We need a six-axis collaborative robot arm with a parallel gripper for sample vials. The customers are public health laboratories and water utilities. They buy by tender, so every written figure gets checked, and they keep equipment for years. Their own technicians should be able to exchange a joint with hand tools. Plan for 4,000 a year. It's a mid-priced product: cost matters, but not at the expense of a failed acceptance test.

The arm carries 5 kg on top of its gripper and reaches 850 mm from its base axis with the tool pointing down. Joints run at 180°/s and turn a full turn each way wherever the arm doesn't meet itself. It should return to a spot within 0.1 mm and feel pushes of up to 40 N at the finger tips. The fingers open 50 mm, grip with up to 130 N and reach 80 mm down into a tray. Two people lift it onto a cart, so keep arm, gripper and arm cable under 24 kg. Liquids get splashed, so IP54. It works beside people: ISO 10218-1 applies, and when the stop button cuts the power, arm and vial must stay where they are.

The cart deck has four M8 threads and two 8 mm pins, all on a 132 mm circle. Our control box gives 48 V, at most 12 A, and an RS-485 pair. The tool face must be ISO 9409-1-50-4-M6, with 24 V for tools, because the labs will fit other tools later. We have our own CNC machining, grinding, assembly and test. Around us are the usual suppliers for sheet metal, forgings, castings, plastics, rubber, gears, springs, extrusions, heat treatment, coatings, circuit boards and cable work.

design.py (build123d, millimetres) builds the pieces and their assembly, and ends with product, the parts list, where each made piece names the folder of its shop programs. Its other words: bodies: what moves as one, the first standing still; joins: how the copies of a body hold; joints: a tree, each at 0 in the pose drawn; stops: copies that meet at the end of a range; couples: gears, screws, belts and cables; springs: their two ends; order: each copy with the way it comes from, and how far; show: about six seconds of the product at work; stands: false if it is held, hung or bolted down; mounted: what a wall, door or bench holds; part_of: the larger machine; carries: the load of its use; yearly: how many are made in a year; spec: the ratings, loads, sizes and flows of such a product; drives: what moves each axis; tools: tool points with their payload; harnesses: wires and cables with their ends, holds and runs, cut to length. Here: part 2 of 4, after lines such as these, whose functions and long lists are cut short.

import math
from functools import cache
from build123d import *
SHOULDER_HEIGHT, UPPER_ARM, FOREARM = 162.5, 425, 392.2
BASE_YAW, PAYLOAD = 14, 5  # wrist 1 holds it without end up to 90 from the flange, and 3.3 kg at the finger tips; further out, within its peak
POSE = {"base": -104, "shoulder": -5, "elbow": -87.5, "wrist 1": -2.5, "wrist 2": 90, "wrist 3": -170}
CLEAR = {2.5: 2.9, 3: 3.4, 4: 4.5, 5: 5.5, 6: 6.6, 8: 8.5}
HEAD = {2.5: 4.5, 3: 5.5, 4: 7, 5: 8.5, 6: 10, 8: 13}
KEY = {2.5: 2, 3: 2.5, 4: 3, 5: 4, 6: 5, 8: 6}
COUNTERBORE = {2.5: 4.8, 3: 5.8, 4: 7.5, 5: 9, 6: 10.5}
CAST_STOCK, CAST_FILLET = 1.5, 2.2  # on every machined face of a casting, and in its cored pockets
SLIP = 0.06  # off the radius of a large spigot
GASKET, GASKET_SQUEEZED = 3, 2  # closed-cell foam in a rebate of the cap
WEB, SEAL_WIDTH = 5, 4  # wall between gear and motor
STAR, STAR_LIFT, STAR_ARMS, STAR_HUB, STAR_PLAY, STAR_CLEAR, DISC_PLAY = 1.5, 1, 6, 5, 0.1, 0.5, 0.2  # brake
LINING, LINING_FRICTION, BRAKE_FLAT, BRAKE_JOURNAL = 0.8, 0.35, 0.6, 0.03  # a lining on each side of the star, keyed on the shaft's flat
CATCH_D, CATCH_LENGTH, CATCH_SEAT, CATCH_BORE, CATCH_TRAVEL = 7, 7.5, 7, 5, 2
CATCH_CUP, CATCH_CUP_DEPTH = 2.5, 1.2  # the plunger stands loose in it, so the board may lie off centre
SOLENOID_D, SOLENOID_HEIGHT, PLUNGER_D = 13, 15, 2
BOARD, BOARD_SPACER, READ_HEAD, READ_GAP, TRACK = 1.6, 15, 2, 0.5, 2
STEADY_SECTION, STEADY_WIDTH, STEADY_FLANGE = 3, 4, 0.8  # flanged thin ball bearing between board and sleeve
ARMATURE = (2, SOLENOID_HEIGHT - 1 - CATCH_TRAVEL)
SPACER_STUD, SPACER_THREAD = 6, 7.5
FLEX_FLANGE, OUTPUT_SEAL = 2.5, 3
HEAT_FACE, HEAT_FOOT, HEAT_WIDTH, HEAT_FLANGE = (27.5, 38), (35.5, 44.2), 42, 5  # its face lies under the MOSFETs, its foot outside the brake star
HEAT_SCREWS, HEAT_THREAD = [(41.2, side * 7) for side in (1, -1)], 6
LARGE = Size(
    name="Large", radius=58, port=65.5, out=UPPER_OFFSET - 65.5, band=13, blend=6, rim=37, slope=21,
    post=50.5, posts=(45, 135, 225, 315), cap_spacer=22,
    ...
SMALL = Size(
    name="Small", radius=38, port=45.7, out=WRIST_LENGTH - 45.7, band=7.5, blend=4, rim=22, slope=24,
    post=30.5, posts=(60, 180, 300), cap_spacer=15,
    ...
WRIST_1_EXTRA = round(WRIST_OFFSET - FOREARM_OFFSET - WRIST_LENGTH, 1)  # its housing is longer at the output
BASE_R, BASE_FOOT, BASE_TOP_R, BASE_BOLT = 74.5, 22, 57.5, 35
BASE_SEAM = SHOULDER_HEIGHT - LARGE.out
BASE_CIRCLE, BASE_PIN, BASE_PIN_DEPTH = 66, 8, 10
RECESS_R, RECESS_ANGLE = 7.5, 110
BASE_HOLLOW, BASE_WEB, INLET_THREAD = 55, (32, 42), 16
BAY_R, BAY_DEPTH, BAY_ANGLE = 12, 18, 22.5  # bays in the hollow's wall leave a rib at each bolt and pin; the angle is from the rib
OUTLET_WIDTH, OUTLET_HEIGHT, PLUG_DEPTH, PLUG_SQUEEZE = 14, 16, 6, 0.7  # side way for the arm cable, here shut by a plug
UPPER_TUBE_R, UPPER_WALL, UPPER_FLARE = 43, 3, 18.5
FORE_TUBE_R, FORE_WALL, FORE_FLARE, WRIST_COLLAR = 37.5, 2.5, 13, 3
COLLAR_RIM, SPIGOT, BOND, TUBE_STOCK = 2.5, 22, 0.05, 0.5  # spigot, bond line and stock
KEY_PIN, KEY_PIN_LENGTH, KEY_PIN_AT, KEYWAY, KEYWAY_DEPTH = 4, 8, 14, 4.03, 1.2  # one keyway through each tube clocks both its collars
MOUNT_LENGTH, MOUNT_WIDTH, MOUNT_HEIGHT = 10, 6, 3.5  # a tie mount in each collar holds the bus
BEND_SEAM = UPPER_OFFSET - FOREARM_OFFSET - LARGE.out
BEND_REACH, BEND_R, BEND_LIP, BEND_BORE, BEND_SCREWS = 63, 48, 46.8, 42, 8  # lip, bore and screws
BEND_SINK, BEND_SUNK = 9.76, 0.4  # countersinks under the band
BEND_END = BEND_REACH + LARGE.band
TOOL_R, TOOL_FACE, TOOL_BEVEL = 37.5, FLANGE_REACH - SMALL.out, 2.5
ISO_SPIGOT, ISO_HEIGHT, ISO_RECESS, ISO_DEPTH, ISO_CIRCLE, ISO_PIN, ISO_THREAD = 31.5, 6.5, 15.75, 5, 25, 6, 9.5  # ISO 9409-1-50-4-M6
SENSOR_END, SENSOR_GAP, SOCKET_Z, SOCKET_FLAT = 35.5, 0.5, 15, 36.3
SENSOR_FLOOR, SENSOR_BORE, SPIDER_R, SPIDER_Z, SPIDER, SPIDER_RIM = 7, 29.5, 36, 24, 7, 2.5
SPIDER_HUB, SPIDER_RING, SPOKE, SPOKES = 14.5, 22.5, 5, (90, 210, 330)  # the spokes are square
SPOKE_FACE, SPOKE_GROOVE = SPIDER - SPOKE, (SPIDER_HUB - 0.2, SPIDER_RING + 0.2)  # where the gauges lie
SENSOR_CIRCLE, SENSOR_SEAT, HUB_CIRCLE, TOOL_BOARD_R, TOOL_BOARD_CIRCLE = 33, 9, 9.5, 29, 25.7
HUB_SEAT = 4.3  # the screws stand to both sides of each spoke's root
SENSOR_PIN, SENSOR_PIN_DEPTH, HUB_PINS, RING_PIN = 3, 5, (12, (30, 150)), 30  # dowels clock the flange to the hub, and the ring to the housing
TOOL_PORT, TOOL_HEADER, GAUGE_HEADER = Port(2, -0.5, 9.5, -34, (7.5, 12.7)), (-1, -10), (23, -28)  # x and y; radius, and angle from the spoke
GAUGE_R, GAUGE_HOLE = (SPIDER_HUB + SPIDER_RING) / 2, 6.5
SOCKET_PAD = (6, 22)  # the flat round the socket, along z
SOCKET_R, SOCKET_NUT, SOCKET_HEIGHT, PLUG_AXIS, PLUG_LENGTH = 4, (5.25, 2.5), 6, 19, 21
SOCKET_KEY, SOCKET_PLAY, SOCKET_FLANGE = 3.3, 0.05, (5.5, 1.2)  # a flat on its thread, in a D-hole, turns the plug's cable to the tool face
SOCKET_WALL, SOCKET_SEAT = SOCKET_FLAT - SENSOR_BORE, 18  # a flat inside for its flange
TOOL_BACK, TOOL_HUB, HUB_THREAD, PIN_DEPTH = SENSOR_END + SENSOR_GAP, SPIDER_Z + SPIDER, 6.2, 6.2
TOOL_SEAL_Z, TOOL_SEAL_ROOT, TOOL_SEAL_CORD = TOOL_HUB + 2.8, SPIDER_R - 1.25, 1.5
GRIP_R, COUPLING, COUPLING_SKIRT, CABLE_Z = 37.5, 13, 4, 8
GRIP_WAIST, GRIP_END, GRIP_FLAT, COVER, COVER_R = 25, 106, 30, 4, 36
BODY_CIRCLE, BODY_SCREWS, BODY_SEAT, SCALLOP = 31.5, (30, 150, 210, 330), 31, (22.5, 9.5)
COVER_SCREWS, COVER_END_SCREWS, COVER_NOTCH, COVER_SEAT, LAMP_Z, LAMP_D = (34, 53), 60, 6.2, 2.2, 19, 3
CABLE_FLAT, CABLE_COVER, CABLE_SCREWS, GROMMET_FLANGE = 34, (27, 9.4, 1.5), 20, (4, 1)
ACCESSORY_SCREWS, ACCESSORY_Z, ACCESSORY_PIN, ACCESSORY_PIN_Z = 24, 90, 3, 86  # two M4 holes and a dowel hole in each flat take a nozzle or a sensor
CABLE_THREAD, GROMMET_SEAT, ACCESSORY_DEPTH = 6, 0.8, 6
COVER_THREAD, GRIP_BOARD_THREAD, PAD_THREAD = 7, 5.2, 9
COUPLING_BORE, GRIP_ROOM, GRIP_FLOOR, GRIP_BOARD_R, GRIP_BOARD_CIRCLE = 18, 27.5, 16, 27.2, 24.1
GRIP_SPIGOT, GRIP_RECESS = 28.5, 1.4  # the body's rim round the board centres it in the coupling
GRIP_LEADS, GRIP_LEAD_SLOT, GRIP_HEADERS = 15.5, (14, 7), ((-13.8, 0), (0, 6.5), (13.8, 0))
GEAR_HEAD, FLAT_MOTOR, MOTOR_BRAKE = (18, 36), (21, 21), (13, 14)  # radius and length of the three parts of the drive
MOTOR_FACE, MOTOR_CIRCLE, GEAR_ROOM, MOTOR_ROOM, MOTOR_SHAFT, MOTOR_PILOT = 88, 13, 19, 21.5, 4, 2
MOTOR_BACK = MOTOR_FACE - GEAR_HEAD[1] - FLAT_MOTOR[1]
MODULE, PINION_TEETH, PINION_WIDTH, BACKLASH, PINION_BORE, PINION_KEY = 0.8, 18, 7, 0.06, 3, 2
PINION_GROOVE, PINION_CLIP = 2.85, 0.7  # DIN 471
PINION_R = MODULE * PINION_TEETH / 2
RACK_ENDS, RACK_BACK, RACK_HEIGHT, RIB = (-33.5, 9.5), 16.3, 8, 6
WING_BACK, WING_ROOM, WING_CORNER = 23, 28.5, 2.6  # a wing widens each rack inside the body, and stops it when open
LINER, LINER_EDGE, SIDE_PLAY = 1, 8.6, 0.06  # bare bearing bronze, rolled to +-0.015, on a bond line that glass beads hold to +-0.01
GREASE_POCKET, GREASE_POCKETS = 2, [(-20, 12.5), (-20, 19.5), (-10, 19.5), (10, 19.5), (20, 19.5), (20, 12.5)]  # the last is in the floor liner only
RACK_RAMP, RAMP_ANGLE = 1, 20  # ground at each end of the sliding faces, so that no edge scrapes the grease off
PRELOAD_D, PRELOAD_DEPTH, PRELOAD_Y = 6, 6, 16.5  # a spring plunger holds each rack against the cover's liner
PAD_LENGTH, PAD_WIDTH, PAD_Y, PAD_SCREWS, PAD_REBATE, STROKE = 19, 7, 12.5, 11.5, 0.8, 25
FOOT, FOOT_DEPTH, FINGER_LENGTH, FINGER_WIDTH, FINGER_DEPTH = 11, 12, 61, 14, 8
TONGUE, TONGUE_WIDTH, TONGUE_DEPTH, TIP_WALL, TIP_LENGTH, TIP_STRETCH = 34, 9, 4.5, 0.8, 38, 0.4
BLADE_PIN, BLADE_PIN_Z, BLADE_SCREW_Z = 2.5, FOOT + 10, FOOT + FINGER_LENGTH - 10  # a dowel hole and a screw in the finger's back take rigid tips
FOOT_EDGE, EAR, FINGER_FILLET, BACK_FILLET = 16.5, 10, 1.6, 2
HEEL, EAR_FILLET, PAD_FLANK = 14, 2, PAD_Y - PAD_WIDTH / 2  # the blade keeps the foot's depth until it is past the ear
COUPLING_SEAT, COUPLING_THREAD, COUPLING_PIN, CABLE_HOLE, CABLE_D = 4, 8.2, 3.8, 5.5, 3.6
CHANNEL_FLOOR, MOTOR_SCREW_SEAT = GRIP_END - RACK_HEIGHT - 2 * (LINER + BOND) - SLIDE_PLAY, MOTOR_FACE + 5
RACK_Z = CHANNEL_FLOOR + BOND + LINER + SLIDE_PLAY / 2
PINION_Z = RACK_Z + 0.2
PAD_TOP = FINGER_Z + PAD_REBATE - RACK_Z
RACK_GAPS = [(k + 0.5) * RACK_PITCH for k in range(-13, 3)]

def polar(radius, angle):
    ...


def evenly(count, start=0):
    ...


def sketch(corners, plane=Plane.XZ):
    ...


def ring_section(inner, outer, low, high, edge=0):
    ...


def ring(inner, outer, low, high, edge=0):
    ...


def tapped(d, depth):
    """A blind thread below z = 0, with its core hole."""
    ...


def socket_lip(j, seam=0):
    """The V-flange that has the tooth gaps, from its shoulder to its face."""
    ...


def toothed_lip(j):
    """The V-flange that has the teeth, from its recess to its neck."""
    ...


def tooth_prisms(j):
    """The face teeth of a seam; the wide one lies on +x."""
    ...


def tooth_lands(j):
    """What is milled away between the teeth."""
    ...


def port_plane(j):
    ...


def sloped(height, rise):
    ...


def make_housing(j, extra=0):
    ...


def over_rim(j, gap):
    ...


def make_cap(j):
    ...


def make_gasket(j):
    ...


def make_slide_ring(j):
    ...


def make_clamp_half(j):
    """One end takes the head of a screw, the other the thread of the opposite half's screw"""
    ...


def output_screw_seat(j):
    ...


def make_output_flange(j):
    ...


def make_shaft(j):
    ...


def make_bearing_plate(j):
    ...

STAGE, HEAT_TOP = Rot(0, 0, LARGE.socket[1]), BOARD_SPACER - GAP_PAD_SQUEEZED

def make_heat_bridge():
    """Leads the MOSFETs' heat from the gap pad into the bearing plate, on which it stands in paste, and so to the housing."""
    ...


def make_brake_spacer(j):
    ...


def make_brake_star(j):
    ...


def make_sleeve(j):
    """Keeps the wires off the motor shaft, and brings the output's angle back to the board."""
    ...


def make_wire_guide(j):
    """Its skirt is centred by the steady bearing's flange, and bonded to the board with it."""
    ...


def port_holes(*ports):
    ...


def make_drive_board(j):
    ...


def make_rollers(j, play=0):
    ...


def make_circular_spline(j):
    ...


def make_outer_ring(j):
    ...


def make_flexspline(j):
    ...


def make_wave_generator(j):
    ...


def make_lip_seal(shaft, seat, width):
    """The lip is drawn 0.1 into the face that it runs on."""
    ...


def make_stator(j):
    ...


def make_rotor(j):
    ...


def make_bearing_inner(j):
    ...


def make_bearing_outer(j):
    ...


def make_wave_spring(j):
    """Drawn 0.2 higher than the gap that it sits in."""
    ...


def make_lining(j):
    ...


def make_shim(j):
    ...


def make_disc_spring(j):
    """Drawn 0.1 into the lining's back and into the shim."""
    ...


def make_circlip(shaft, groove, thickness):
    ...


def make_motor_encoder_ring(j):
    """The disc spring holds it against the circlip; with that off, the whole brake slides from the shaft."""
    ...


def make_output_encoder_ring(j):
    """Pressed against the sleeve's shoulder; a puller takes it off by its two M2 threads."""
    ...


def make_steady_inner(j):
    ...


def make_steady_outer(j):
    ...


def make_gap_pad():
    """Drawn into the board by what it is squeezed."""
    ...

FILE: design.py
@cache
def make_plunger():
    with BuildPart() as plunger:
        add(ring(0, 2.5, *ARMATURE))
        add(ring(0, PLUNGER_D / 2 - 0.03, CATCH_LENGTH - CATCH_CUP_DEPTH - CATCH_SEAT - BOARD_SPACER - BOARD, ARMATURE[0]))
    return plunger.part


# ================================================================ base, tubes and elbow counterpart
BASE_SECTION = [(BASE_HOLLOW, 0, "C", 1), (BASE_R, 0, "C", 0.5), (BASE_R, BASE_FOOT), (BASE_TOP_R, BASE_SEAM - LARGE.band / 2), *socket_lip(LARGE, BASE_SEAM),
                (LARGE.port_bore, BASE_SEAM + LARGE.face), (LARGE.port_bore, BASE_WEB[1], "R", 3), (INLET_THREAD / 2, BASE_WEB[1]),
                (INLET_THREAD / 2, BASE_WEB[0]), (BASE_HOLLOW - 2, BASE_WEB[0], "R", 5)]


def recess_outline():
    """The V round a bolt, on +x."""
    apex = BASE_CIRCLE - RECESS_R / math.sin(math.radians(RECESS_ANGLE / 2))
    x, y = polar(70, RECESS_ANGLE / 2)
    return [(apex, 0, "R", RECESS_R), (apex + x, -y), (apex + x, y)]


def outlet_outline(grow=0):
    half, top = OUTLET_WIDTH / 2 + grow, OUTLET_HEIGHT + grow
    return [(-half, 0), (half, 0), (half, top, "R", half - 1), (-half, top, "R", half - 1)]


def bays(radius):
    """One half of them: a long one between two bolts, and a round one to each side of a pin."""
    with BuildSketch() as half:
        with BuildLine(mode=Mode.PRIVATE):
            arc = CenterArc((0, 0), BASE_HOLLOW, 45 + BAY_ANGLE, 90 - 2 * BAY_ANGLE)
        SlotArc(arc, 2 * radius)
        with Locations(*[polar(BASE_HOLLOW, side * BAY_ANGLE) for side in (1, -1)]):
            Circle(radius)
    return half.sketch


@cache
def make_base():
    with BuildPart() as base:
        revolve(sketch(BASE_SECTION), Axis.Z)
        with Locations((0, 0, BASE_SEAM)):
            add(tooth_prisms(LARGE), mode=Mode.SUBTRACT)
        with BuildSketch(Plane.XY.offset(BASE_FOOT)), PolarLocations(0, 4, 45):
            add(sketch(recess_outline(), Plane.XY))
        extrude(amount=BASE_SEAM, mode=Mode.SUBTRACT)
        with PolarLocations(BASE_CIRCLE, 4, 45):
            Hole(CLEAR[8] / 2)
        with PolarLocations(BASE_CIRCLE, 2):
            Hole(BASE_PIN / 2, BASE_PIN_DEPTH)
            Hole(BASE_PIN / 2 - 0.1, BASE_PIN_DEPTH + 1)
        with BuildSketch(), PolarLocations(0, 2):
            add(bays(BAY_R))
        extrude(amount=BAY_DEPTH, mode=Mode.SUBTRACT)
        extrude(sketch(outlet_outline()), BASE_R + 1, dir=(0, -1, 0), mode=Mode.SUBTRACT)
    return base.part


PLUG_OUTLINE = [corner if len(corner) > 2 else (*corner, "R", 4) for corner in outlet_outline(PLUG_SQUEEZE)]


@cache
def make_outlet_plug():
    with BuildPart() as plug:
        extrude(sketch(PLUG_OUTLINE, Plane.XY), PLUG_DEPTH, dir=(0, 0, 1))
    return plug.part


@cache
def make_inlet():
    with BuildPart() as inlet:
        with BuildSketch():
            RegularPolygon(9.5, 6, major_radius=False)
        extrude(amount=-4)
        add(ring(0, INLET_THREAD / 2, 0, BASE_WEB[1] - BASE_WEB[0]))
        add(ring(7, 8.5, -16, -4))
    return inlet.part


def spigot(tube, wall, start):
    """From a collar's shoulder along the part that is bonded into the tube"""
    return [(tube, start), (tube - wall - BOND, start), (tube - wall - BOND, start + SPIGOT, "C", 0.7), (tube - wall - 3, start + SPIGOT, "C", 0.7)]


UPPER_COLLAR_SECTION = [(UPPER_TUBE_R - UPPER_WALL - 3, LARGE.land, "C", 1), *toothed_lip(LARGE), (LARGE.neck, LARGE.band / 2), (LARGE.radius, LARGE.band / 2, "C", 0.3),
                        (LARGE.radius, LARGE.band / 2 + COLLAR_RIM, "R", 2), (UPPER_TUBE_R, LARGE.band / 2 + UPPER_FLARE - 2.5, "R", 5),
                        *spigot(UPPER_TUBE_R, UPPER_WALL, LARGE.band / 2 + UPPER_FLARE)]
ELBOW_COLLAR_SECTION = [(FORE_TUBE_R - FORE_WALL - 3, 1 - LARGE.band, "C", 1), (BEND_BORE - SLIP, 1 - LARGE.band, "C", 0.7), (BEND_BORE - SLIP, 0), (BEND_R, 0, "C", 0.3),
                        (BEND_R, COLLAR_RIM, "R", 2), (FORE_TUBE_R, FORE_FLARE - 2.5, "R", 4), *spigot(FORE_TUBE_R, FORE_WALL, FORE_FLARE)]
WRIST_COLLAR_SECTION = [(SMALL.port_bore - 1, SMALL.land, "C", 0.5), *toothed_lip(SMALL), (SMALL.neck, SMALL.band / 2), (FORE_TUBE_R, SMALL.band / 2),
                        *spigot(FORE_TUBE_R, FORE_WALL, SMALL.band / 2 + WRIST_COLLAR), (FORE_TUBE_R - FORE_WALL - 3, 14), (SMALL.port_bore - 1, 7)]


def key_pin_place(tube, wall, start):
    """The outer end of a collar's pin, on -x; z runs inward"""
    return Pos(wall - tube - KEYWAY_DEPTH + 0.15, 0, start + KEY_PIN_AT) * Rot(0, 90, 0)


UPPER_KEY = key_pin_place(UPPER_TUBE_R, UPPER_WALL, LARGE.band / 2 + UPPER_FLARE)
ELBOW_KEY, WRIST_KEY = (key_pin_place(FORE_TUBE_R, FORE_WALL, start) for start in (FORE_FLARE, SMALL.band / 2 + WRIST_COLLAR))


@cache
def make_upper_collar():
    with BuildPart() as collar:
        revolve(sketch(UPPER_COLLAR_SECTION), Axis.Z)
        with Locations(UPPER_KEY):
            Hole(KEY_PIN / 2, KEY_PIN_LENGTH)
        add(tooth_lands(LARGE), mode=Mode.SUBTRACT)
    return collar.part


@cache
def make_wrist_collar():
    with BuildPart() as collar:
        revolve(sketch(WRIST_COLLAR_SECTION), Axis.Z)
        with Locations(WRIST_KEY):
            Hole(KEY_PIN / 2, KEY_PIN_LENGTH)
        add(tooth_lands(SMALL), mode=Mode.SUBTRACT)
    return collar.part


def radial_screw_places():
    """Heads of the screws round the forearm's root, seen from the elbow collar."""
    return [Rot(0, 0, 360 / BEND_SCREWS * (k + 0.5)) * Pos(BEND_LIP - BEND_SUNK, 0, -LARGE.band / 2) * Rot(0, 90, 0) for k in range(BEND_SCREWS)]


@cache
def make_elbow_collar():
    with BuildPart() as collar:
        revolve(sketch(ELBOW_COLLAR_SECTION), Axis.Z)
        with Locations(ELBOW_KEY):
            Hole(KEY_PIN / 2, KEY_PIN_LENGTH)
        with Locations(*radial_screw_places()):
            Hole(4 / 2, 18)
    return collar.part


def tube_section(radius, wall, length):
    """Drawn tube, bored at both ends for the collars"""
    seat, bore, depth = radius - wall, radius - wall - TUBE_STOCK, SPIGOT + 1
    return [(seat, 0, "C", 0.4), (radius, 0), (radius, length), (seat, length, "C", 0.4), (seat, length - depth), (bore, length - depth), (bore, depth), (seat, depth)]


@cache
def make_tube(radius, wall, length):
    with BuildPart() as tube:
        revolve(sketch(tube_section(radius, wall, length)), Axis.Z)
        Box(radius - wall + KEYWAY_DEPTH, KEYWAY, length, align=(Align.MIN, Align.CENTER, Align.MIN), mode=Mode.SUBTRACT)
    return tube.part


BEND_SEAT = [(BEND_BORE + 0.5, BEND_END), (BEND_BORE, BEND_END - 0.5), (BEND_BORE, BEND_REACH), (BEND_BORE - 4, BEND_REACH)]
BEND_TO_COLLAR = Plane((BEND_END, 0, 0), x_dir=(0, 0, -1), z_dir=(1, 0, 0)).location


@cache
def bend_body(wall=0):
    """A quarter bend that narrows from the elbow's output (on +z) to the forearm (on +x)."""
    height = BEND_SEAM - LARGE.band / 2
    with BuildPart() as bend:
        for angle in range(0, 91, 15):
            cos, sin = polar(1, angle)
            throat, back = (Vector(BEND_REACH - (BEND_REACH - side * LARGE.radius) * cos, 0, height - (height - side * BEND_R) * sin) for side in (1, -1))
            across = throat - back
            with BuildSketch(Plane((throat + back) / 2, x_dir=across, z_dir=(across.Z, 0, -across.X))):
                Circle(across.length / 2 - wall)
        loft()
    return bend.part


@cache
def bend_room():
    with BuildPart() as room:
        add(bend_body(LARGE.wall))
        split(bisect_by=Plane.XY.offset(BEND_SEAM - LARGE.band / 2 - LARGE.wall), keep=Keep.BOTTOM)
        split(bisect_by=Plane.YZ.offset(BEND_REACH - 2), keep=Keep.BOTTOM)
        add(ring(0, LARGE.port_bore, BEND_SEAM - 15, BEND_SEAM + 10))
        revolve(sketch(ring_section(0, BEND_BORE - CAST_STOCK, BEND_REACH - 5, BEND_END + 10), Plane.ZX), Axis.X)
    return room.part


@cache
def make_counterpart():
    with BuildPart() as counterpart:
        add(bend_body())
        revolve(sketch([(0, BEND_SEAM - LARGE.band / 2), *socket_lip(LARGE, BEND_SEAM), (0, BEND_SEAM + LARGE.face)]), Axis.Z)
        revolve(sketch(ring_section(0, BEND_LIP, BEND_REACH, BEND_END), Plane.ZX), Axis.X)
        add(bend_room(), mode=Mode.SUBTRACT)
        revolve(sketch([(0, BEND_END), *BEND_SEAT, (0, BEND_REACH)], Plane.ZX), Axis.X, mode=Mode.SUBTRACT)
        with Locations((0, 0, BEND_SEAM)):
            add(tooth_prisms(LARGE), mode=Mode.SUBTRACT)
        with Locations(*[BEND_TO_COLLAR * place * Pos(0, 0, BEND_SUNK) for place in radial_screw_places()]):
            Hole(CLEAR[4] / 2, 6)
            Cone(0, BEND_SINK / 2, BEND_SINK / 2, align=(Align.CENTER, Align.CENTER, Align.MAX), mode=Mode.SUBTRACT)
    return counterpart.part


# ================================================================ tool flange with force sensor
SOCKET_PLACE = Plane((0, -SOCKET_FLAT, SOCKET_Z), x_dir=(0, 0, 1), z_dir=(0, -1, 0)).location
SENSOR_SECTION = [(SMALL.port_bore, -SMALL.face), *[(r, -z) for r, z in socket_lip(SMALL)[::-1]], (TOOL_R, SMALL.band / 2), (TOOL_R, SENSOR_END, "C", 0.2),
                  (SPIDER_R, SENSOR_END, "C", 0.3), (SPIDER_R, SPIDER_Z), (SENSOR_BORE, SPIDER_Z, "C", 0.3), (SENSOR_BORE, SENSOR_FLOOR), (SMALL.port_bore, SENSOR_FLOOR)]


def socket_outline(play=0):
    """The socket's thread with its flat."""
    with BuildSketch() as outline:
        Circle(SOCKET_R + play)
        split(bisect_by=Plane.YZ.offset(SOCKET_KEY + play), keep=Keep.BOTTOM)
        fillet(outline.vertices().group_by(Axis.X)[-1], 1.6 + play)
    return outline.sketch


def socket_seat(less=0):
    with BuildSketch() as seat, Locations((0, 4 - SENSOR_BORE)):
        RectangleRounded(SOCKET_SEAT - less, 8 - less, 3.2 - less / 2)
    return seat.sketch


@cache
def make_sensor_housing():
    with BuildPart() as housing:
        revolve(sketch(SENSOR_SECTION), Axis.Z)
        add(tooth_prisms(SMALL), rotation=(180, 0, 0), mode=Mode.SUBTRACT)
        with PolarLocations(SENSOR_CIRCLE, 6):
            Hole(CLEAR[2.5] / 2)
            Hole(COUNTERBORE[2.5] / 2, SENSOR_SEAT)
        with Locations((*polar(SENSOR_CIRCLE, RING_PIN), SPIDER_Z)):
            Hole(SENSOR_PIN / 2, SENSOR_PIN_DEPTH)
            Hole(SENSOR_PIN / 2 - 0.1, SENSOR_PIN_DEPTH + 1)
        with Locations((0, -SOCKET_FLAT, SOCKET_PAD[0])):
            Box(TOOL_R, 5, SOCKET_PAD[1] - SOCKET_PAD[0], align=(Align.CENTER, Align.MAX, Align.MIN), mode=Mode.SUBTRACT)
        extrude(Pos(0, 0, SENSOR_FLOOR) * socket_seat(), SPIDER_Z, mode=Mode.SUBTRACT)
        extrude(SOCKET_PLACE * socket_outline(SOCKET_PLAY), SOCKET_WALL + 1, both=True, mode=Mode.SUBTRACT)
    return housing.part


SPIDER_SECTION = [(4, 0), (SPIDER_RING + 0.5, 0), (SPIDER_RING + 0.5, -SPIDER_RIM), (TOOL_BOARD_R, -SPIDER_RIM, "C", 0.3), (TOOL_BOARD_R, 0),
                  (SPIDER_R - SLIP, 0, "C", 0.4), (SPIDER_R - SLIP, SPIDER, "C", 0.3), (4, SPIDER, "C", 0.3)]


def hub_pin_places():
    return [polar(HUB_PINS[0], angle) for angle in HUB_PINS[1]]


@cache
def spider_windows():
    with BuildSketch() as windows:
        Circle(SPIDER_RING)
        Circle(SPIDER_HUB, mode=Mode.SUBTRACT)
        for angle in SPOKES:
            Rectangle(SPIDER_R, SPOKE, rotation=angle, align=(Align.MIN, Align.CENTER), mode=Mode.SUBTRACT)
        fillet(windows.vertices().filter_by(lambda v: abs(v.Y) > 0.01), 1.6)
    return windows.sketch


@cache
def make_sensor_spider():
    """Hub and ring, joined by three gauged spokes"""
    with BuildPart() as spider:
        revolve(sketch(SPIDER_SECTION), Axis.Z)
        extrude(spider_windows(), SPIDER, mode=Mode.SUBTRACT)
        add(ring(*SPOKE_GROOVE, -0.5, SPOKE_FACE), mode=Mode.SUBTRACT)
        with Locations(*hub_pin_places(), polar(SENSOR_CIRCLE, RING_PIN)):
            Hole(SENSOR_PIN / 2 + 0.01)
        with PolarLocations(SENSOR_CIRCLE, 6):
            Hole(2.5 / 2)
        with PolarLocations(TOOL_BOARD_CIRCLE, 3, SPOKES[0]):
            Hole(2.5 / 2)
        with PolarLocations(HUB_CIRCLE, 6):
            Hole(CLEAR[4] / 2)
            Hole(COUNTERBORE[4] / 2, HUB_SEAT)
    return spider.part


TOOL_FLANGE_SECTION = [(0, TOOL_HUB - 2), (3.98, TOOL_HUB - 2, "C", 0.4), (3.98, TOOL_HUB), (SPIDER_HUB - 0.3, TOOL_HUB), (SPIDER_HUB - 0.3, TOOL_HUB + 0.7),
                       (SPIDER_R - 0.3, TOOL_HUB + 0.7, "C", 0.3), (SPIDER_R - 0.3, TOOL_SEAL_Z - 1), (TOOL_SEAL_ROOT, TOOL_SEAL_Z - 1),
                       (TOOL_SEAL_ROOT, TOOL_SEAL_Z + 1), (SPIDER_R - 0.3, TOOL_SEAL_Z + 1), (SPIDER_R - 0.3, TOOL_BACK), (TOOL_R, TOOL_BACK),
                       (TOOL_R, TOOL_FACE - ISO_HEIGHT, "C", TOOL_BEVEL), (ISO_SPIGOT - 0.01, TOOL_FACE - ISO_HEIGHT), (ISO_SPIGOT - 0.01, TOOL_FACE, "C", 0.5),
                       (ISO_RECESS, TOOL_FACE, "C", 0.5), (ISO_RECESS, TOOL_FACE - ISO_DEPTH), (0, TOOL_FACE - ISO_DEPTH)]


@cache
def make_tool_flange():
    with BuildPart() as flange:
        revolve(sketch(TOOL_FLANGE_SECTION), Axis.Z)
        with Locations((0, 0, TOOL_FACE)), PolarLocations(ISO_CIRCLE, 4, 45):  # blind, so that they don't pass the O-ring by
            add(tapped(6, ISO_THREAD), mode=Mode.SUBTRACT)
        with Locations((0, -ISO_CIRCLE, TOOL_FACE)):
            Hole(ISO_PIN / 2, PIN_DEPTH)
            Hole(ISO_PIN / 2 - 0.1, PIN_DEPTH + 1)
        with Locations(Pos(0, 0, TOOL_HUB) * Rot(180, 0, 0)), PolarLocations(HUB_CIRCLE, 6):
            add(tapped(4, HUB_THREAD), mode=Mode.SUBTRACT)
        with Locations(*[(x, y, TOOL_HUB) for x, y in hub_pin_places()]):
            Hole(SENSOR_PIN / 2, SENSOR_PIN_DEPTH)
            Hole(SENSOR_PIN / 2 - 0.1, SENSOR_PIN_DEPTH + 1)
    return flange.part


@cache
def make_tool_seal():
    with BuildPart() as seal:
        Torus(SPIDER_R - 0.5, TOOL_SEAL_CORD / 2)
    return seal.part


def gauge_pins(k):
    return "EXCITE", *[f"SG{2 * k + bridge}{side}" for bridge in (1, 2) for side in "PN"], "GND"


@cache
def make_gauge():
    """Its grids lie at both ends of the spoke, which bend opposite ways: one full bridge for the force along the axis, one for that round it."""
    with BuildPart() as gauge:
        Box(7.4, 4.6, 0.3, align=(Align.CENTER, Align.CENTER, Align.MAX))
    return gauge.part


@cache
def make_tool_board():
    with BuildPart() as board:
        with BuildSketch():
            Circle(TOOL_BOARD_R)
            with PolarLocations(TOOL_BOARD_CIRCLE, 3, SPOKES[0]):
                Circle(2.7 / 2, mode=Mode.SUBTRACT)
            with PolarLocations(GAUGE_R, 3, SPOKES[0]):
                Circle(GAUGE_HOLE / 2, mode=Mode.SUBTRACT)
            add(port_holes(TOOL_PORT), mode=Mode.SUBTRACT)
        extrude(amount=BOARD)
    return board.part


@cache
def make_tool_socket():
    """Put in from inside; its flange seals on the housing's flat."""
    with BuildPart() as socket:
        add(ring(0, SOCKET_FLANGE[0], -SOCKET_WALL - SOCKET_FLANGE[1], -SOCKET_WALL))
        split(bisect_by=Plane.YZ.offset(SOCKET_KEY + 1), keep=Keep.BOTTOM)
        extrude(Pos(0, 0, -SOCKET_WALL) * socket_outline(), SOCKET_WALL + SOCKET_HEIGHT, dir=(0, 0, 1))
        add(ring(0, 2.75, 1, SOCKET_HEIGHT), mode=Mode.SUBTRACT)
    return socket.part


@cache
def make_socket_nut():
    radius, height = SOCKET_NUT
    with BuildPart() as nut:
        add(ring(SOCKET_R, radius, 0, height, 0.2))
        with Locations((0, 0, height)):
            Box(1.2, 2 * radius, 1.2, mode=Mode.SUBTRACT)
    return nut.part


@cache
def make_tool_plug():
    with BuildPart() as plug:
        revolve(sketch([(0, 1.2), (2.76, 1.2), (2.76, SOCKET_HEIGHT), (5, SOCKET_HEIGHT), (5, 12), (4, 12), (4, PLUG_AXIS), (0, PLUG_AXIS)]), Axis.Z)
        revolve(sketch([(-5.5, PLUG_AXIS), (PLUG_LENGTH, PLUG_AXIS), (PLUG_LENGTH, PLUG_AXIS + 3.2), (13, PLUG_AXIS + 5.3), (-5.5, PLUG_AXIS + 5.3, "R", 3)]),
                Axis((0, 0, PLUG_AXIS), (1, 0, 0)))
    return plug.part


# ================================================================ gripper
def cable_side(radius, z, x=0):
    return Plane((x, -radius, z), x_dir=(1, 0, 0), z_dir=(0, -1, 0)).location


GROMMET_PLACE, LAMP_PLACE = cable_side(CABLE_FLAT, CABLE_Z), cable_side(GRIP_R, LAMP_Z)
CABLE_SCREW_PLACES = [cable_side(CABLE_FLAT, CABLE_Z, side * CABLE_SCREWS / 2) for side in (1, -1)]
ACCESSORY_PLACES = [cable_side(GRIP_FLAT, ACCESSORY_Z, side * ACCESSORY_SCREWS / 2) for side in (1, -1)]
ACCESSORY_PIN_PLACE = cable_side(GRIP_FLAT, ACCESSORY_PIN_Z)
BLADE_PIN_PLACE, BLADE_SCREW_PLACE = (Pos(FINGER_DEPTH, 0, z) * Rot(0, 90, 0) for z in (BLADE_PIN_Z, BLADE_SCREW_Z))
CABLE_FLAT_FOOT = CABLE_Z - CABLE_COVER[1] / 2 - 0.3
COUPLING_SECTION = [(COUPLING_BORE, 0), (ISO_SPIGOT + 0.01, 0), (ISO_SPIGOT + 0.01, -COUPLING_SKIRT, "C", 0.5), (GRIP_R, -COUPLING_SKIRT, "C", 0.5),
                    (GRIP_R, COUPLING, "C", 0.3), (GRIP_SPIGOT, COUPLING, "C", 0.3), (GRIP_SPIGOT, COUPLING - GRIP_RECESS), (COUPLING_BORE, COUPLING - GRIP_RECESS, "C", 0.3)]


@cache
def make_coupling():
    with BuildPart() as coupling:
        revolve(sketch(COUPLING_SECTION), Axis.Z)
        with PolarLocations(ISO_CIRCLE, 4, 45):
            Hole(CLEAR[6] / 2)
            add(ring(0, COUNTERBORE[6] / 2, COUPLING_SEAT, 2 * COUPLING), mode=Mode.SUBTRACT)
        with Locations((0, -ISO_CIRCLE)):
            Hole(ISO_PIN / 2 + 0.05, COUPLING_PIN + 0.2)
        with Locations(*[(*polar(BODY_CIRCLE, a), COUPLING) for a in BODY_SCREWS]):
            add(tapped(4, COUPLING_THREAD), mode=Mode.SUBTRACT)
        with Locations((0, -CABLE_FLAT, CABLE_FLAT_FOOT)):
            Box(GRIP_R, GRIP_R, COUPLING, align=(Align.CENTER, Align.MAX, Align.MIN), mode=Mode.SUBTRACT)
        with Locations(GROMMET_PLACE):
            CounterBoreHole(CABLE_HOLE / 2, GROMMET_FLANGE[0], GROMMET_SEAT, CABLE_FLAT)
        with Locations(*CABLE_SCREW_PLACES):
            add(tapped(2.5, CABLE_THREAD), mode=Mode.SUBTRACT)
    return coupling.part


@cache
def make_grommet():
    with BuildPart() as grommet:
        add(ring(CABLE_D / 2, CABLE_HOLE / 2 + 0.25, -6, 0))
        add(ring(CABLE_D / 2, GROMMET_FLANGE[0], -GROMMET_FLANGE[1], 0))
    return grommet.part


@cache
def make_cable_cover():
    """It presses the grommet's flange into its seat."""
    length, width, thickness = CABLE_COVER
    with BuildPart() as cover:
        with BuildSketch():
            RectangleRounded(length, width, 3)
            Circle(CABLE_HOLE / 2, mode=Mode.SUBTRACT)
            with GridLocations(CABLE_SCREWS, 0, 2, 1):
                Circle(CLEAR[2.5] / 2, mode=Mode.SUBTRACT)
        extrude(amount=thickness)
    return cover.part


GRIP_START, MOTOR_STEP = COUPLING - GRIP_RECESS + 0.2, MOTOR_FACE - GEAR_HEAD[1] + 0.5
GRIP_SECTION = [(GRIP_ROOM, GRIP_START), (GRIP_SPIGOT - 0.03, GRIP_START, "C", 0.3), (GRIP_SPIGOT - 0.03, COUPLING),
                (GRIP_R, COUPLING, "C", 0.3), (GRIP_R, 36, "R", 10), (GRIP_WAIST, 55, "R", 20), (GRIP_WAIST, 71, "R", 20),
                (GRIP_R, 89, "R", 14), (GRIP_R, GRIP_END, "C", 1), (PINION_R + 1.3, GRIP_END), (PINION_R + 1.3, MOTOR_FACE), (GEAR_ROOM, MOTOR_FACE),
                (GEAR_ROOM, MOTOR_STEP, "C", 0.4), (MOTOR_ROOM, MOTOR_STEP), (MOTOR_ROOM, GRIP_FLOOR, "C", 0.3), (GRIP_ROOM, GRIP_FLOOR)]


def cover_screw_places():
    return [(x * COVER_SCREWS[0] / 2, y * COVER_SCREWS[1] / 2) for x in (-1, 1) for y in (-1, 1)] + [(x * COVER_END_SCREWS / 2, 0) for x in (-1, 1)]

def winged(ends, front, back, wing_ends, wing_back):
    """The plan of a rack, of its channel or of a liner."""
    (start, end), (left, right), corner = ends, wing_ends, ("R", WING_CORNER)
    return [(start, front), (end, front), (end, back), (right, back, *corner), (right, wing_back, *corner), (left, wing_back, *corner), (left, back, *corner), (start, back)]


CHANNEL_OUTLINE = winged((-GRIP_R - 8, GRIP_R + 8), RIB, RACK_BACK + 0.2, (-WING_ROOM, WING_ROOM), WING_BACK + SIDE_PLAY / 2)
WING_ENDS = (0.5 - WING_ROOM, WING_ROOM - STROKE)
RACK_OUTLINE = winged(RACK_ENDS, PINION_R - MODULE, RACK_BACK, WING_ENDS, WING_BACK)
RAMP_DROP = (RACK_RAMP + WING_CORNER) * math.tan(math.radians(RAMP_ANGLE))  # where the wheel has run out past the wing's fillet
RACK_RAMPS = [(x, inward, span, face) for ends, span in ((RACK_ENDS, (RIB, RACK_BACK)), (WING_ENDS, (RACK_BACK, WING_BACK + 1)))  # the pad stands on one end
              for x, inward in zip(ends, (1, -1)) for face in (-1, 1) if (inward, face) != (-1, 1)]
FLOOR_LINER_OUTLINE = [corner if corner[2:] else (*corner, "R", 1) for corner in
                       winged((RACK_ENDS[0], -RACK_ENDS[0]), LINER_EDGE, RACK_BACK, (0.2 - WING_ROOM, WING_ROOM - 0.2), WING_BACK - 0.2)]
COVER_LINER_OUTLINE = [FLOOR_LINER_OUTLINE[0], (-PAD_LENGTH / 2 - 0.6, LINER_EDGE, "R", 1), (-PAD_LENGTH / 2 - 0.6, RACK_BACK, "R", PAD_WIDTH / 2),
                       (WING_ROOM - 0.2, RACK_BACK, "R", 1), *FLOOR_LINER_OUTLINE[4:]]


def scallop_outline():
    """Room for the head of a body screw, seen along x."""
    return [(SCALLOP[1], BODY_SEAT, "R", 2.6), (GRIP_R, BODY_SEAT), (GRIP_R, 60), (SCALLOP[1] + 5, 60), (SCALLOP[1], BODY_SEAT + 10, "R", 20)]


@cache
def make_gripper_body():
    with BuildPart() as body:
        revolve(sketch(GRIP_SECTION), Axis.Z)
        for side in (1, -1):
            with Locations((0, side * (GRIP_FLAT + 5), GRIP_END)):
                Box(2 * GRIP_R, 10, 70, mode=Mode.SUBTRACT)
            with BuildSketch(Plane.YZ.offset(side * SCALLOP[0])):
                add(sketch(scallop_outline(), Plane.XY))
                mirror(about=Plane.YZ)
            extrude(amount=GRIP_R, dir=(side, 0, 0), mode=Mode.SUBTRACT)
        with BuildSketch(Plane.XY.offset(CHANNEL_FLOOR)), PolarLocations(0, 2):
            add(sketch(CHANNEL_OUTLINE, Plane.XY))
        extrude(amount=GRIP_END - CHANNEL_FLOOR, mode=Mode.SUBTRACT)
        with Locations((0, 0, CHANNEL_FLOOR)), PolarLocations(PRELOAD_Y, 2, 90):
            Hole(PRELOAD_D / 2, PRELOAD_DEPTH)
            Hole(PRELOAD_D / 2 - 0.1, PRELOAD_DEPTH + 1)
        with Locations(*[(*polar(BODY_CIRCLE, a), COUPLING) for a in BODY_SCREWS]):
            Hole(CLEAR[4] / 2, BODY_SEAT - COUPLING + 1)
        with Locations((0, 0, GRIP_END)):
            with PolarLocations(MOTOR_CIRCLE, 2):
                CounterBoreHole(CLEAR[3] / 2, COUNTERBORE[3] / 2, GRIP_END - MOTOR_SCREW_SEAT, GRIP_END - MOTOR_FACE)
            with Locations(*cover_screw_places()):
                add(tapped(3, COVER_THREAD), mode=Mode.SUBTRACT)
        with Locations(Pos(0, 0, GRIP_FLOOR) * Rot(180, 0, 0)), PolarLocations(GRIP_BOARD_CIRCLE, 2):
            add(tapped(2.5, GRIP_BOARD_THREAD), mode=Mode.SUBTRACT)
        with Locations(LAMP_PLACE):
            Hole(LAMP_D / 2, GRIP_R - MOTOR_ROOM + 1)
        with PolarLocations(0, 2):
            with Locations(*ACCESSORY_PLACES):
                add(tapped(4, ACCESSORY_DEPTH), mode=Mode.SUBTRACT)
            with Locations(ACCESSORY_PIN_PLACE):
                Hole(ACCESSORY_PIN / 2, ACCESSORY_DEPTH)
    return body.part


@cache
def make_light_pipe():
    with BuildPart() as pipe:
        add(ring(0, LAMP_D / 2 + 0.04, MOTOR_ROOM - GRIP_R, 0))
        add(ring(0, LAMP_D / 2 + 0.3, 0, 0.4))
    return pipe.part


COVER_SECTION = [(0, 0), (COVER_R, 0), (COVER_R, COVER, "R", 2), (0, COVER)]


def cover_slot(less=0):
    """Guides a rack's pad sideways, and is open to the rim."""
    with BuildSketch() as slot, Locations((GRIP_R - (PAD_LENGTH - PAD_WIDTH) / 2 - 0.6, PAD_Y)):
        SlotCenterToCenter(2 * GRIP_R, PAD_WIDTH + SIDE_PLAY - less)
    return slot.sketch


def cover_notches(less=0):
    """The screw heads lie sunk, each in a notch that is open to the nearest edge."""
    with BuildSketch() as notches:
        for x, y in cover_screw_places():
            out = Vector(0, y).normalized() if y else Vector(x, 0).normalized()
            with Locations(Vector(x, y) + out * 4):
                SlotCenterToCenter(8, COVER_NOTCH - less, rotation=90 * bool(y))
    return notches.sketch


@cache
def make_gripper_cover():
    slot, notches = cover_slot(), cover_notches()
    with BuildPart() as cover:
        revolve(sketch(COVER_SECTION), Axis.Z)
        Box(2 * GRIP_R, 2 * GRIP_FLAT, 3 * COVER, mode=Mode.INTERSECT)
        with BuildSketch(), PolarLocations(0, 2):
            add(slot)
        extrude(amount=COVER, mode=Mode.SUBTRACT)
        with BuildSketch(Plane.XY.offset(COVER_SEAT)):
            add(notches)
        extrude(amount=COVER, mode=Mode.SUBTRACT)
        with Locations(*cover_screw_places()):
            Hole(CLEAR[3] / 2)
    return cover.part


@cache
def make_floor_liner():
    with BuildPart() as liner:
        extrude(sketch(FLOOR_LINER_OUTLINE, Plane.XY), LINER, dir=(0, 0, 1))
        with Locations((0, PRELOAD_Y)):
            Hole(PRELOAD_D / 2 + 0.2)
        with Locations(*GREASE_POCKETS):
            Hole(GREASE_POCKET / 2)
    return liner.part


@cache
def make_cover_liner():
    with BuildPart() as liner:
        extrude(sketch(COVER_LINER_OUTLINE, Plane.XY), LINER, dir=(0, 0, 1))
        with Locations(*GREASE_POCKETS[:-1]):
            Hole(GREASE_POCKET / 2)
    return liner.part


@cache
def make_rack_plunger():
    ball = PRELOAD_D / 2 - 0.5
    with BuildPart() as plunger:
        revolve(sketch([(0, -PRELOAD_DEPTH), (PRELOAD_D / 2 + 0.015, -PRELOAD_DEPTH, "C", 0.1), (PRELOAD_D / 2 + 0.015, 0.5), (0, 0.5)]), Axis.Z)
        with Locations((0, 0, RACK_Z - CHANNEL_FLOOR - ball)):
            Sphere(ball)
    return plunger.part


@cache
def make_gripper_board():
    with BuildPart() as board:
        with BuildSketch():
            Circle(GRIP_BOARD_R)
            with PolarLocations(GRIP_BOARD_CIRCLE, 2):
                Circle(2.7 / 2, mode=Mode.SUBTRACT)
            with Locations((0, GRIP_LEADS)):
                SlotOverall(*GRIP_LEAD_SLOT, mode=Mode.SUBTRACT)
        extrude(amount=BOARD)
    return board.part


@cache
def make_gear_motor():
    """Two-stage gear, flat brushless motor and thin brake: 0.13 Nm x 35 x 78% is 3.5 Nm, and the Hall sensors count 0.03 of a finger's travel."""
    (gear, length), back = GEAR_HEAD, MOTOR_BACK - MOTOR_FACE
    with BuildPart() as motor:
        add(ring(0, MOTOR_BRAKE[0], back - MOTOR_BRAKE[1], back))
        add(ring(0, FLAT_MOTOR[0], back, -length))
        revolve(sketch([(0, -length), (gear, -length), (gear, 0, "C", 0.3), (PINION_R + 1.28, 0), (PINION_R + 1.28, MOTOR_PILOT, "C", 0.3),
                        (MOTOR_SHAFT + 0.04, MOTOR_PILOT), (MOTOR_SHAFT + 0.04, -3), (5, -3), (5, -8), (0, -8)]), Axis.Z)
        with PolarLocations(MOTOR_CIRCLE, 2):
            Hole(3 / 2, 6)
    return motor.part


@cache
def make_gear_motor_shaft():
    """The pinion slides over the key up to the shoulder, and a circlip keeps it there."""
    seat, start, end = PINION_BORE - 0.01, PINION_Z - MOTOR_FACE, PINION_Z + PINION_WIDTH - MOTOR_FACE
    with BuildPart() as shaft:
        add(ring(0, 4.95, -7.95, -3.05))
        revolve(sketch([(0, -3.05), (MOTOR_SHAFT, -3.05), (MOTOR_SHAFT, start, "C", 0.3), (seat, start), (seat, end), (PINION_GROOVE, end),
                        (PINION_GROOVE, end + PINION_CLIP + 0.1), (seat, end + PINION_CLIP + 0.1), (seat, end + 1.5, "C", 0.2), (0, end + 1.5)]), Axis.Z)
        with Locations((0, 0, start)):
            Box(PINION_BORE + 0.8, PINION_KEY - 0.02, PINION_WIDTH, align=(Align.MIN, Align.CENTER, Align.MIN))
    return shaft.part


@cache
def make_pinion():
    pressure = math.radians(20)
    base, root, tip = PINION_R * math.cos(pressure), PINION_R - 1.25 * MODULE, PINION_R + MODULE

    def half_angle(radius):
        roll = math.acos(base / radius)
        return math.degrees((math.pi * MODULE / 2 - BACKLASH) / 2 / PINION_R + math.tan(pressure) - pressure - math.tan(roll) + roll)

    radii = [base + (tip - base) * share for share in (0, 0.15, 0.5, 1)]
    with BuildPart() as pinion:
        with BuildSketch() as tooth:
            with BuildLine():
                flanks = [Spline(*[polar(r, side * half_angle(r)) for r in radii]) for side in (1, -1)]
                Line(flanks[0] @ 1, flanks[1] @ 1)
                Polyline(flanks[0] @ 0, (0, 0), flanks[1] @ 0)
            one = make_face(mode=Mode.PRIVATE)
            Circle(root)
            with PolarLocations(0, PINION_TEETH):
                add(one)
            Circle(PINION_BORE, mode=Mode.SUBTRACT)
            Rectangle(PINION_BORE + 1, PINION_KEY, align=(Align.MIN, Align.CENTER), mode=Mode.SUBTRACT)
        extrude(tooth.sketch, PINION_WIDTH)
    return pinion.part


@cache
def make_rack():
    lean, half = math.tan(math.radians(20)), (math.pi * MODULE / 2 + BACKLASH) / 2
    with BuildPart() as rack:
        with BuildSketch():
            add(sketch(RACK_OUTLINE, Plane.XY))
            with Locations(*[(x, PINION_R) for x in RACK_GAPS]):
                Trapezoid(2 * (half + 1.25 * MODULE * lean), 2.5 * MODULE, 70, mode=Mode.SUBTRACT)
        extrude(amount=RACK_HEIGHT)
        for x, inward, (front, back), face in RACK_RAMPS:
            z, past = RACK_HEIGHT * (face > 0), x - inward * WING_CORNER
            ramp = sketch([(past, z), (x + inward * RACK_RAMP, z), (past, z - face * RAMP_DROP)], Plane.XZ.offset(-front))
            extrude(ramp, back - front, dir=(0, 1, 0), mode=Mode.SUBTRACT)
        with BuildSketch(Plane.XY.offset(RACK_HEIGHT)), Locations((0, PAD_Y)):
            SlotOverall(PAD_LENGTH, PAD_WIDTH)
        extrude(amount=PAD_TOP - RACK_HEIGHT)
        with Locations((0, PAD_Y, PAD_TOP)), GridLocations(PAD_SCREWS, 0, 2, 1):
            add(tapped(4, PAD_THREAD), mode=Mode.SUBTRACT)
    return rack.part


@cache
def make_finger():
    """Its inner face, which a grip stretches, runs through without a step; the ear of its foot reaches past the other finger to its own rack."""
    step, end, back = FOOT + FINGER_LENGTH - BACK_FILLET, FOOT + FINGER_LENGTH + TONGUE, TIP_WALL + TONGUE_DEPTH
    side = [(-EAR, 0), (FOOT_DEPTH, 0), (FOOT_DEPTH, HEEL), (FINGER_DEPTH, HEEL, "R", BACK_FILLET), (FINGER_DEPTH, step), (back, step, "R", BACK_FILLET),
            (back, end), (-EAR, end)]
    beside_ear = [(-EAR, -FINGER_WIDTH), (TIP_WALL, -FINGER_WIDTH), (TIP_WALL, PAD_FLANK, "R", EAR_FILLET), (-EAR, PAD_FLANK)]
    with BuildPart() as finger:
        extrude(sketch(finger_outline(), Plane.YZ), FOOT_DEPTH + 1, both=True)
        extrude(sketch(side), FOOT_EDGE + 1, both=True, mode=Mode.INTERSECT)
        extrude(sketch(beside_ear, Plane.XY), end, dir=(0, 0, 1), mode=Mode.SUBTRACT)
        with Locations((0, PAD_FLANK)):  # the rebate lies against the pad's flank, and runs out under the ear
            Box(3 * FOOT_DEPTH, FOOT_EDGE, PAD_REBATE, align=(Align.CENTER, Align.MIN, Align.MIN), mode=Mode.SUBTRACT)
            Box(EAR, PAD_WIDTH, PAD_REBATE, align=(Align.MAX, Align.CENTER, Align.MIN), mode=Mode.SUBTRACT)
        with Locations((0, PAD_Y, FOOT)), GridLocations(PAD_SCREWS, 0, 2, 1):
            Hole(CLEAR[4] / 2, FOOT)
        with Locations(BLADE_PIN_PLACE):
            Hole(BLADE_PIN / 2, BLADE_PIN)
        with Locations(BLADE_SCREW_PLACE):
            Hole(2.5 / 2, FINGER_DEPTH)
    return finger.part


def finger_outline():
    half, tongue, neck = FINGER_WIDTH / 2, TONGUE_WIDTH / 2, FOOT + FINGER_LENGTH
    return [(-half, 0), (FOOT_EDGE, 0), (FOOT_EDGE, FOOT), (half, FOOT, "R", EAR_FILLET), (half - 1, neck - 3), (tongue, neck - 1, "R", FINGER_FILLET),
            (tongue, neck + TONGUE, "R", 1), (-tongue, neck + TONGUE, "R", 1), (-tongue, neck - 1, "R", FINGER_FILLET), (1 - half, neck - 3), (-half, FOOT)]


@cache
def make_finger_tip():
    depth, width = TONGUE_DEPTH + 2 * TIP_WALL, TONGUE_WIDTH + 2 * TIP_WALL
    with BuildPart() as tip:
        with BuildSketch():
            RectangleRounded(depth, width, 1.2, align=(Align.MIN, Align.CENTER))
        extrude(amount=TIP_LENGTH)
        with BuildSketch(Plane.XY.offset(TIP_LENGTH)):
            RectangleRounded(depth + 1.5, width + 3, 2, align=(Align.MIN, Align.CENTER))
        extrude(amount=-2.5)
        with Locations((depth / 2, 0, 0)):
            Box(TONGUE_DEPTH - TIP_STRETCH, TONGUE_WIDTH - TIP_STRETCH, 2 * TONGUE + 1, mode=Mode.SUBTRACT)
    return tip.part


# ================================================================ standard parts
def key_socket(across, top, depth):
    with BuildPart() as socket:
        with BuildSketch(Plane.XY.offset(top)):
            RegularPolygon(across / 2, 6, major_radius=False)
        extrude(amount=-depth)
    return socket.part


@cache
def make_cap_screw(d, length):
    with BuildPart() as screw:
        revolve(sketch([(0, -length), (d / 2, -length, "C", 0.3), (d / 2, 0), (HEAD[d] / 2, 0), (HEAD[d] / 2, d, "C", d / 10), (0, d)]), Axis.Z)
        add(key_socket(KEY[d], d, 0.55 * d), mode=Mode.SUBTRACT)
    return screw.part


@cache
def make_button_screw(d, length):
    head, height, key = {2.5: (4.7, 1.4, 1.5), 3: (5.7, 1.65, 2)}[d]
    with BuildPart() as screw:
        revolve(sketch([(0, -length), (d / 2, -length, "C", 0.3), (d / 2, 0), (head / 2, 0), (head / 2, height, "R", height - 0.2), (0, height)]), Axis.Z)
        add(key_socket(key, height, 0.6 * height), mode=Mode.SUBTRACT)
    return screw.part


@cache
def make_countersunk_screw(d, length):
    with BuildPart() as screw:
        revolve(sketch([(0, -length), (d / 2, -length, "C", 0.4), (d / 2, -0.62 * d), (1.12 * d, 0), (0, 0)]), Axis.Z)
        add(key_socket(2.5, 0, 1.8), mode=Mode.SUBTRACT)
    return screw.part


@cache
def make_spacer(length):
    with BuildPart() as spacer:
        with BuildSketch():
            RegularPolygon(5 / 2, 6, major_radius=False)
        extrude(amount=length)
        add(ring(0, 3 / 2, -SPACER_STUD, 0))
        with Locations((0, 0, length)):
            Hole(3 / 2, SPACER_THREAD)
    return spacer.part


@cache
def make_tie_mount():
    with BuildPart() as mount:
        Box(MOUNT_LENGTH, MOUNT_WIDTH, MOUNT_HEIGHT, align=(Align.CENTER, Align.CENTER, Align.MIN))
        with Locations((0, 0, MOUNT_HEIGHT / 2)):
            Box(3.2, MOUNT_WIDTH, 1.5, mode=Mode.SUBTRACT)
    return mount.part


@cache
def make_dowel(d, length):
    with BuildPart() as dowel:
        revolve(sketch([(0, 0), (d / 2, 0, "C", d / 10), (d / 2, length, "C", d / 10), (0, length)]), Axis.Z)
    return dowel.part


# ================================================================ places
class Module:
    """A joint as it stands: frames of its shell, of what the shell holds, and of its output and both seams."""

    def __init__(self, name, size, number, output_on=None, port_on=None, extra=0):
        self.name, self.size, self.number, self.extra = name, size, number, extra
        self.carried = output_on is not None  # the housing turns, and the output stands
        turn, port = Rot(0, 0, POSE[name]), port_plane(size).location
        if self.carried:
            self.output = output_on * Pos(0, 0, size.out)
            self.shell = self.case = self.output * turn
        else:
            self.shell = port_on * port.inverse()
            self.case = self.shell * Pos(0, 0, -extra)
            self.output = self.case * turn
        self.seam, self.port = self.output * Pos(0, 0, -size.out), self.shell * port


def up(place, z):
    return place * Pos(0, 0, z)


def around(place, radius, angles, z):
    return [place * Pos(*polar(radius, a), z) for a in angles]


FLIP, HALF_TURNS = Rot(180, 0, 0), (Rot(0, 0, 0), Rot(0, 0, 180))
BASE = Pos(0, 0, BASE_BOLT - BASE_FOOT) * Rot(0, 0, BASE_YAW)  # on the deck, which the bolts reach into
J1 = Module("base", LARGE, 1, output_on=up(BASE, BASE_SEAM))
J2 = Module("shoulder", LARGE, 2, output_on=J1.port)
J3 = Module("elbow", LARGE, 3, port_on=up(J2.port, UPPER_ARM - 2 * LARGE.port) * FLIP)
BEND = up(J3.seam, -BEND_SEAM)
FORE = BEND * BEND_TO_COLLAR
J4 = Module("wrist 1", SMALL, 4, port_on=up(FORE, FOREARM - BEND_END - SMALL.port) * FLIP, extra=WRIST_1_EXTRA)
J5 = Module("wrist 2", SMALL, 5, port_on=J4.seam)
J6 = Module("wrist 3", SMALL, 6, port_on=J5.seam)
TOOL = J6.seam * FLIP
GRIP = up(TOOL, TOOL_FACE)
TOOL_BOARD, GRIP_BOARD = up(TOOL, SPIDER_Z - SPIDER_RIM) * Rot(0, 180, 0), up(GRIP, GRIP_FLOOR) * Rot(0, 180, 0)
ARM, WRIST = [J1, J2, J3], [J4, J5, J6]
MODULES = ARM + WRIST
SEAMS = {LARGE: [J1.seam, J2.seam, J2.port, J3.port, J3.seam], SMALL: [J4.port, J4.seam, J5.seam, J6.seam]}
KEY_PINS = {"Upper collar-1": J2.port * UPPER_KEY, "Upper collar-2": J3.port * UPPER_KEY, "Elbow collar-1": FORE * ELBOW_KEY, "Wrist collar-1": J4.port * WRIST_KEY}
TIE_MOUNTS = [place * Pos(math.sqrt(bore**2 - MOUNT_WIDTH**2 / 4), 0, 22) * Rot(0, -90, 0) for places, bore in
              (((J2.port, J3.port), UPPER_TUBE_R - UPPER_WALL - 3), ((FORE, J4.port), FORE_TUBE_R - FORE_WALL - 3)) for place in places]
SENSOR_PINS = [TOOL * Pos(x, y, TOOL_HUB) for x, y in hub_pin_places()] + around(TOOL, SENSOR_CIRCLE, [RING_PIN], SPIDER_Z)


def clamp_places(j):
    return [seam * turn for seam in SEAMS[j] for turn in HALF_TURNS]


def clamp_screw_places(j):
    return [place * Pos(j.clamp_circle, j.clamp_seat, 0) * Rot(-90, 0, 0) for place in clamp_places(j)]


def bearing_places(m):
    j = m.size
    return [up(m.case, j.spline - j.bearing_width), up(m.case, j.rear_bearing_top - j.bearing_width)]


def gear_screws(m):
    j = m.size
    return [p * FLIP * make_cap_screw(j.gear_screw, j.gear_screw_length) for p in around(m.case, j.gear_circle, evenly(j.gear_screws), j.outer_ring)]


def output_screws(m):
    j = m.size
    places = around(m.seam, j.output_circle, evenly(j.output_screws, 180 / j.teeth), output_screw_seat(j))
    return [p * FLIP * make_cap_screw(j.gear_screw, j.output_screw_length) for p in places]


def cap_gasket(m):
    """It lies on the housing's rim, and is drawn into the cap by what it is squeezed."""
    middle = sloped(over_rim(m.size, GASKET_SQUEEZED / 2), m.size.rise).location
    return up(m.shell * middle, -GASKET_SQUEEZED / 2) * make_gasket(m.size)


def shaft_seal(m):
    return up(m.case, m.size.gear_seat + SEAL_WIDTH) * FLIP * make_lip_seal(m.size.seal_land, m.size.seal, SEAL_WIDTH)


def output_seal(m):
    return up(m.case, m.size.outer_ring) * make_lip_seal(m.size.spline_outer, m.size.spline_outer + OUTPUT_SEAL, OUTPUT_SEAL)


def preload_spring(m):
    return up(m.case, m.size.rear_bearing_top) * make_wave_spring(m.size)


def brake_spring(m):
    return up(m.case, m.size.star_top + LINING) * make_disc_spring(m.size)


def linings(m):
    return [up(m.case, z) * make_lining(m.size) for z in (m.size.star_top - STAR - LINING, m.size.star_top)]


def circlip(m):
    return up(m.case, m.size.clip) * make_circlip(m.size.journal, m.size.groove, m.size.clip_thickness)


def steady_place(m):
    return up(m.case, m.size.board + BOARD + STEADY_FLANGE - STEADY_WIDTH)


if __name__ == "__main__":
    assembly = Compound(children=[
        BASE * make_base(),  # Base-1
        BASE * Pos(0, PLUG_DEPTH - BASE_R, 0) * Rot(90, 0, 0) * make_outlet_plug(),  # Outlet plug-1
        up(BASE, BASE_WEB[0]) * make_inlet(),  # Inlet-1
        *[p * make_cap_screw(8, BASE_BOLT) for p in around(BASE, BASE_CIRCLE, evenly(4, 45), BASE_FOOT)],  # Base bolt
        *[m.shell * make_housing(LARGE) for m in ARM],  # Large housing
        J4.shell * make_housing(SMALL, WRIST_1_EXTRA),  # Long wrist housing-1
        *[m.shell * make_housing(SMALL) for m in (J5, J6)],  # Small housing
        *[m.shell * make_cap(LARGE) for m in ARM],  # Large cap
        *[cap_gasket(m) for m in ARM],  # Large cap gasket
        *[up(m.case, LARGE.mouth) * make_slide_ring(LARGE) for m in ARM],  # Large slide ring
        *[m.seam * make_output_flange(LARGE) for m in ARM],  # Large output flange
        *[m.output * make_circular_spline(LARGE) for m in ARM],  # Large circular spline
        *[m.case * make_outer_ring(LARGE) for m in ARM],  # Large output bearing ring
        *[m.case * make_rollers(LARGE) for m in ARM],  # Large crossed rollers
        *[m.case * make_flexspline(LARGE) for m in ARM],  # Large flexspline
        *[m.case * make_wave_generator(LARGE) for m in ARM],  # Large wave generator
        *[output_seal(m) for m in ARM],  # Large output seal
        *[shaft_seal(m) for m in ARM],  # Large shaft seal
        *[m.case * make_stator(LARGE) for m in ARM],  # Large stator
        *[m.case * make_rotor(LARGE) for m in ARM],  # Large rotor
        *[m.case * make_shaft(LARGE) for m in ARM],  # Large motor shaft
        *[p * make_bearing_inner(LARGE) for m in ARM for p in bearing_places(m)],  # Large bearing inner
        *[p * make_bearing_outer(LARGE) for m in ARM for p in bearing_places(m)],  # Large bearing outer
        *[preload_spring(m) for m in ARM],  # Large preload spring
        *[up(m.case, LARGE.plate_seat) * make_bearing_plate(LARGE) for m in ARM],  # Large bearing plate
        *[up(m.case, LARGE.rear_bearing_top) * make_brake_spacer(LARGE) for m in ARM],  # Large brake spacer
        *[lining for m in ARM for lining in linings(m)],  # Large brake lining
        *[up(m.case, LARGE.plate_top + STAR_LIFT) * make_brake_star(LARGE) for m in ARM],  # Large brake star
        *[brake_spring(m) for m in ARM],  # Large brake spring
        *[up(m.case, LARGE.shim) * make_shim(LARGE) for m in ARM],  # Large brake shim
        *[circlip(m) for m in ARM],  # Large circlip
        *[m.case * make_motor_encoder_ring(LARGE) for m in ARM],  # Large motor encoder ring
        *[m.output * make_output_encoder_ring(LARGE) for m in ARM],  # Large output encoder ring
        *[up(m.seam, LARGE.land) * make_sleeve(LARGE) for m in ARM],  # Large cable sleeve
        *[steady_place(m) * make_steady_inner(LARGE) for m in ARM],  # Large steady inner
        *[steady_place(m) * make_steady_outer(LARGE) for m in ARM],  # Large steady outer
        *[up(m.case, LARGE.board) * make_drive_board(LARGE) for m in ARM],  # Large drive board
        *[up(m.case, LARGE.board + BOARD) * make_wire_guide(LARGE) for m in ARM],  # Large wire guide
        *[up(m.case * STAGE, LARGE.plate_top) * make_heat_bridge() for m in ARM],  # Heat bridge
        *[m.case * STAGE * Pos(x, y, LARGE.plate_top + HEAT_FLANGE) * make_cap_screw(3, 10) for m in ARM for x, y in HEAT_SCREWS],  # Heat bridge screw
        *[m.case * STAGE * Pos(HEAT_FACE[0], 0, LARGE.plate_top + HEAT_TOP) * make_gap_pad() for m in ARM],  # Gap pad
        *[screw for m in ARM for screw in gear_screws(m)],  # Large gear screw
        *[screw for m in ARM for screw in output_screws(m)],  # Large output screw
        *[p * make_clamp_half(LARGE) for p in clamp_places(LARGE)],  # Large clamp half
        *[p * make_cap_screw(LARGE.clamp_screw, LARGE.clamp_screw_length) for p in clamp_screw_places(LARGE)],  # Large clamp screw
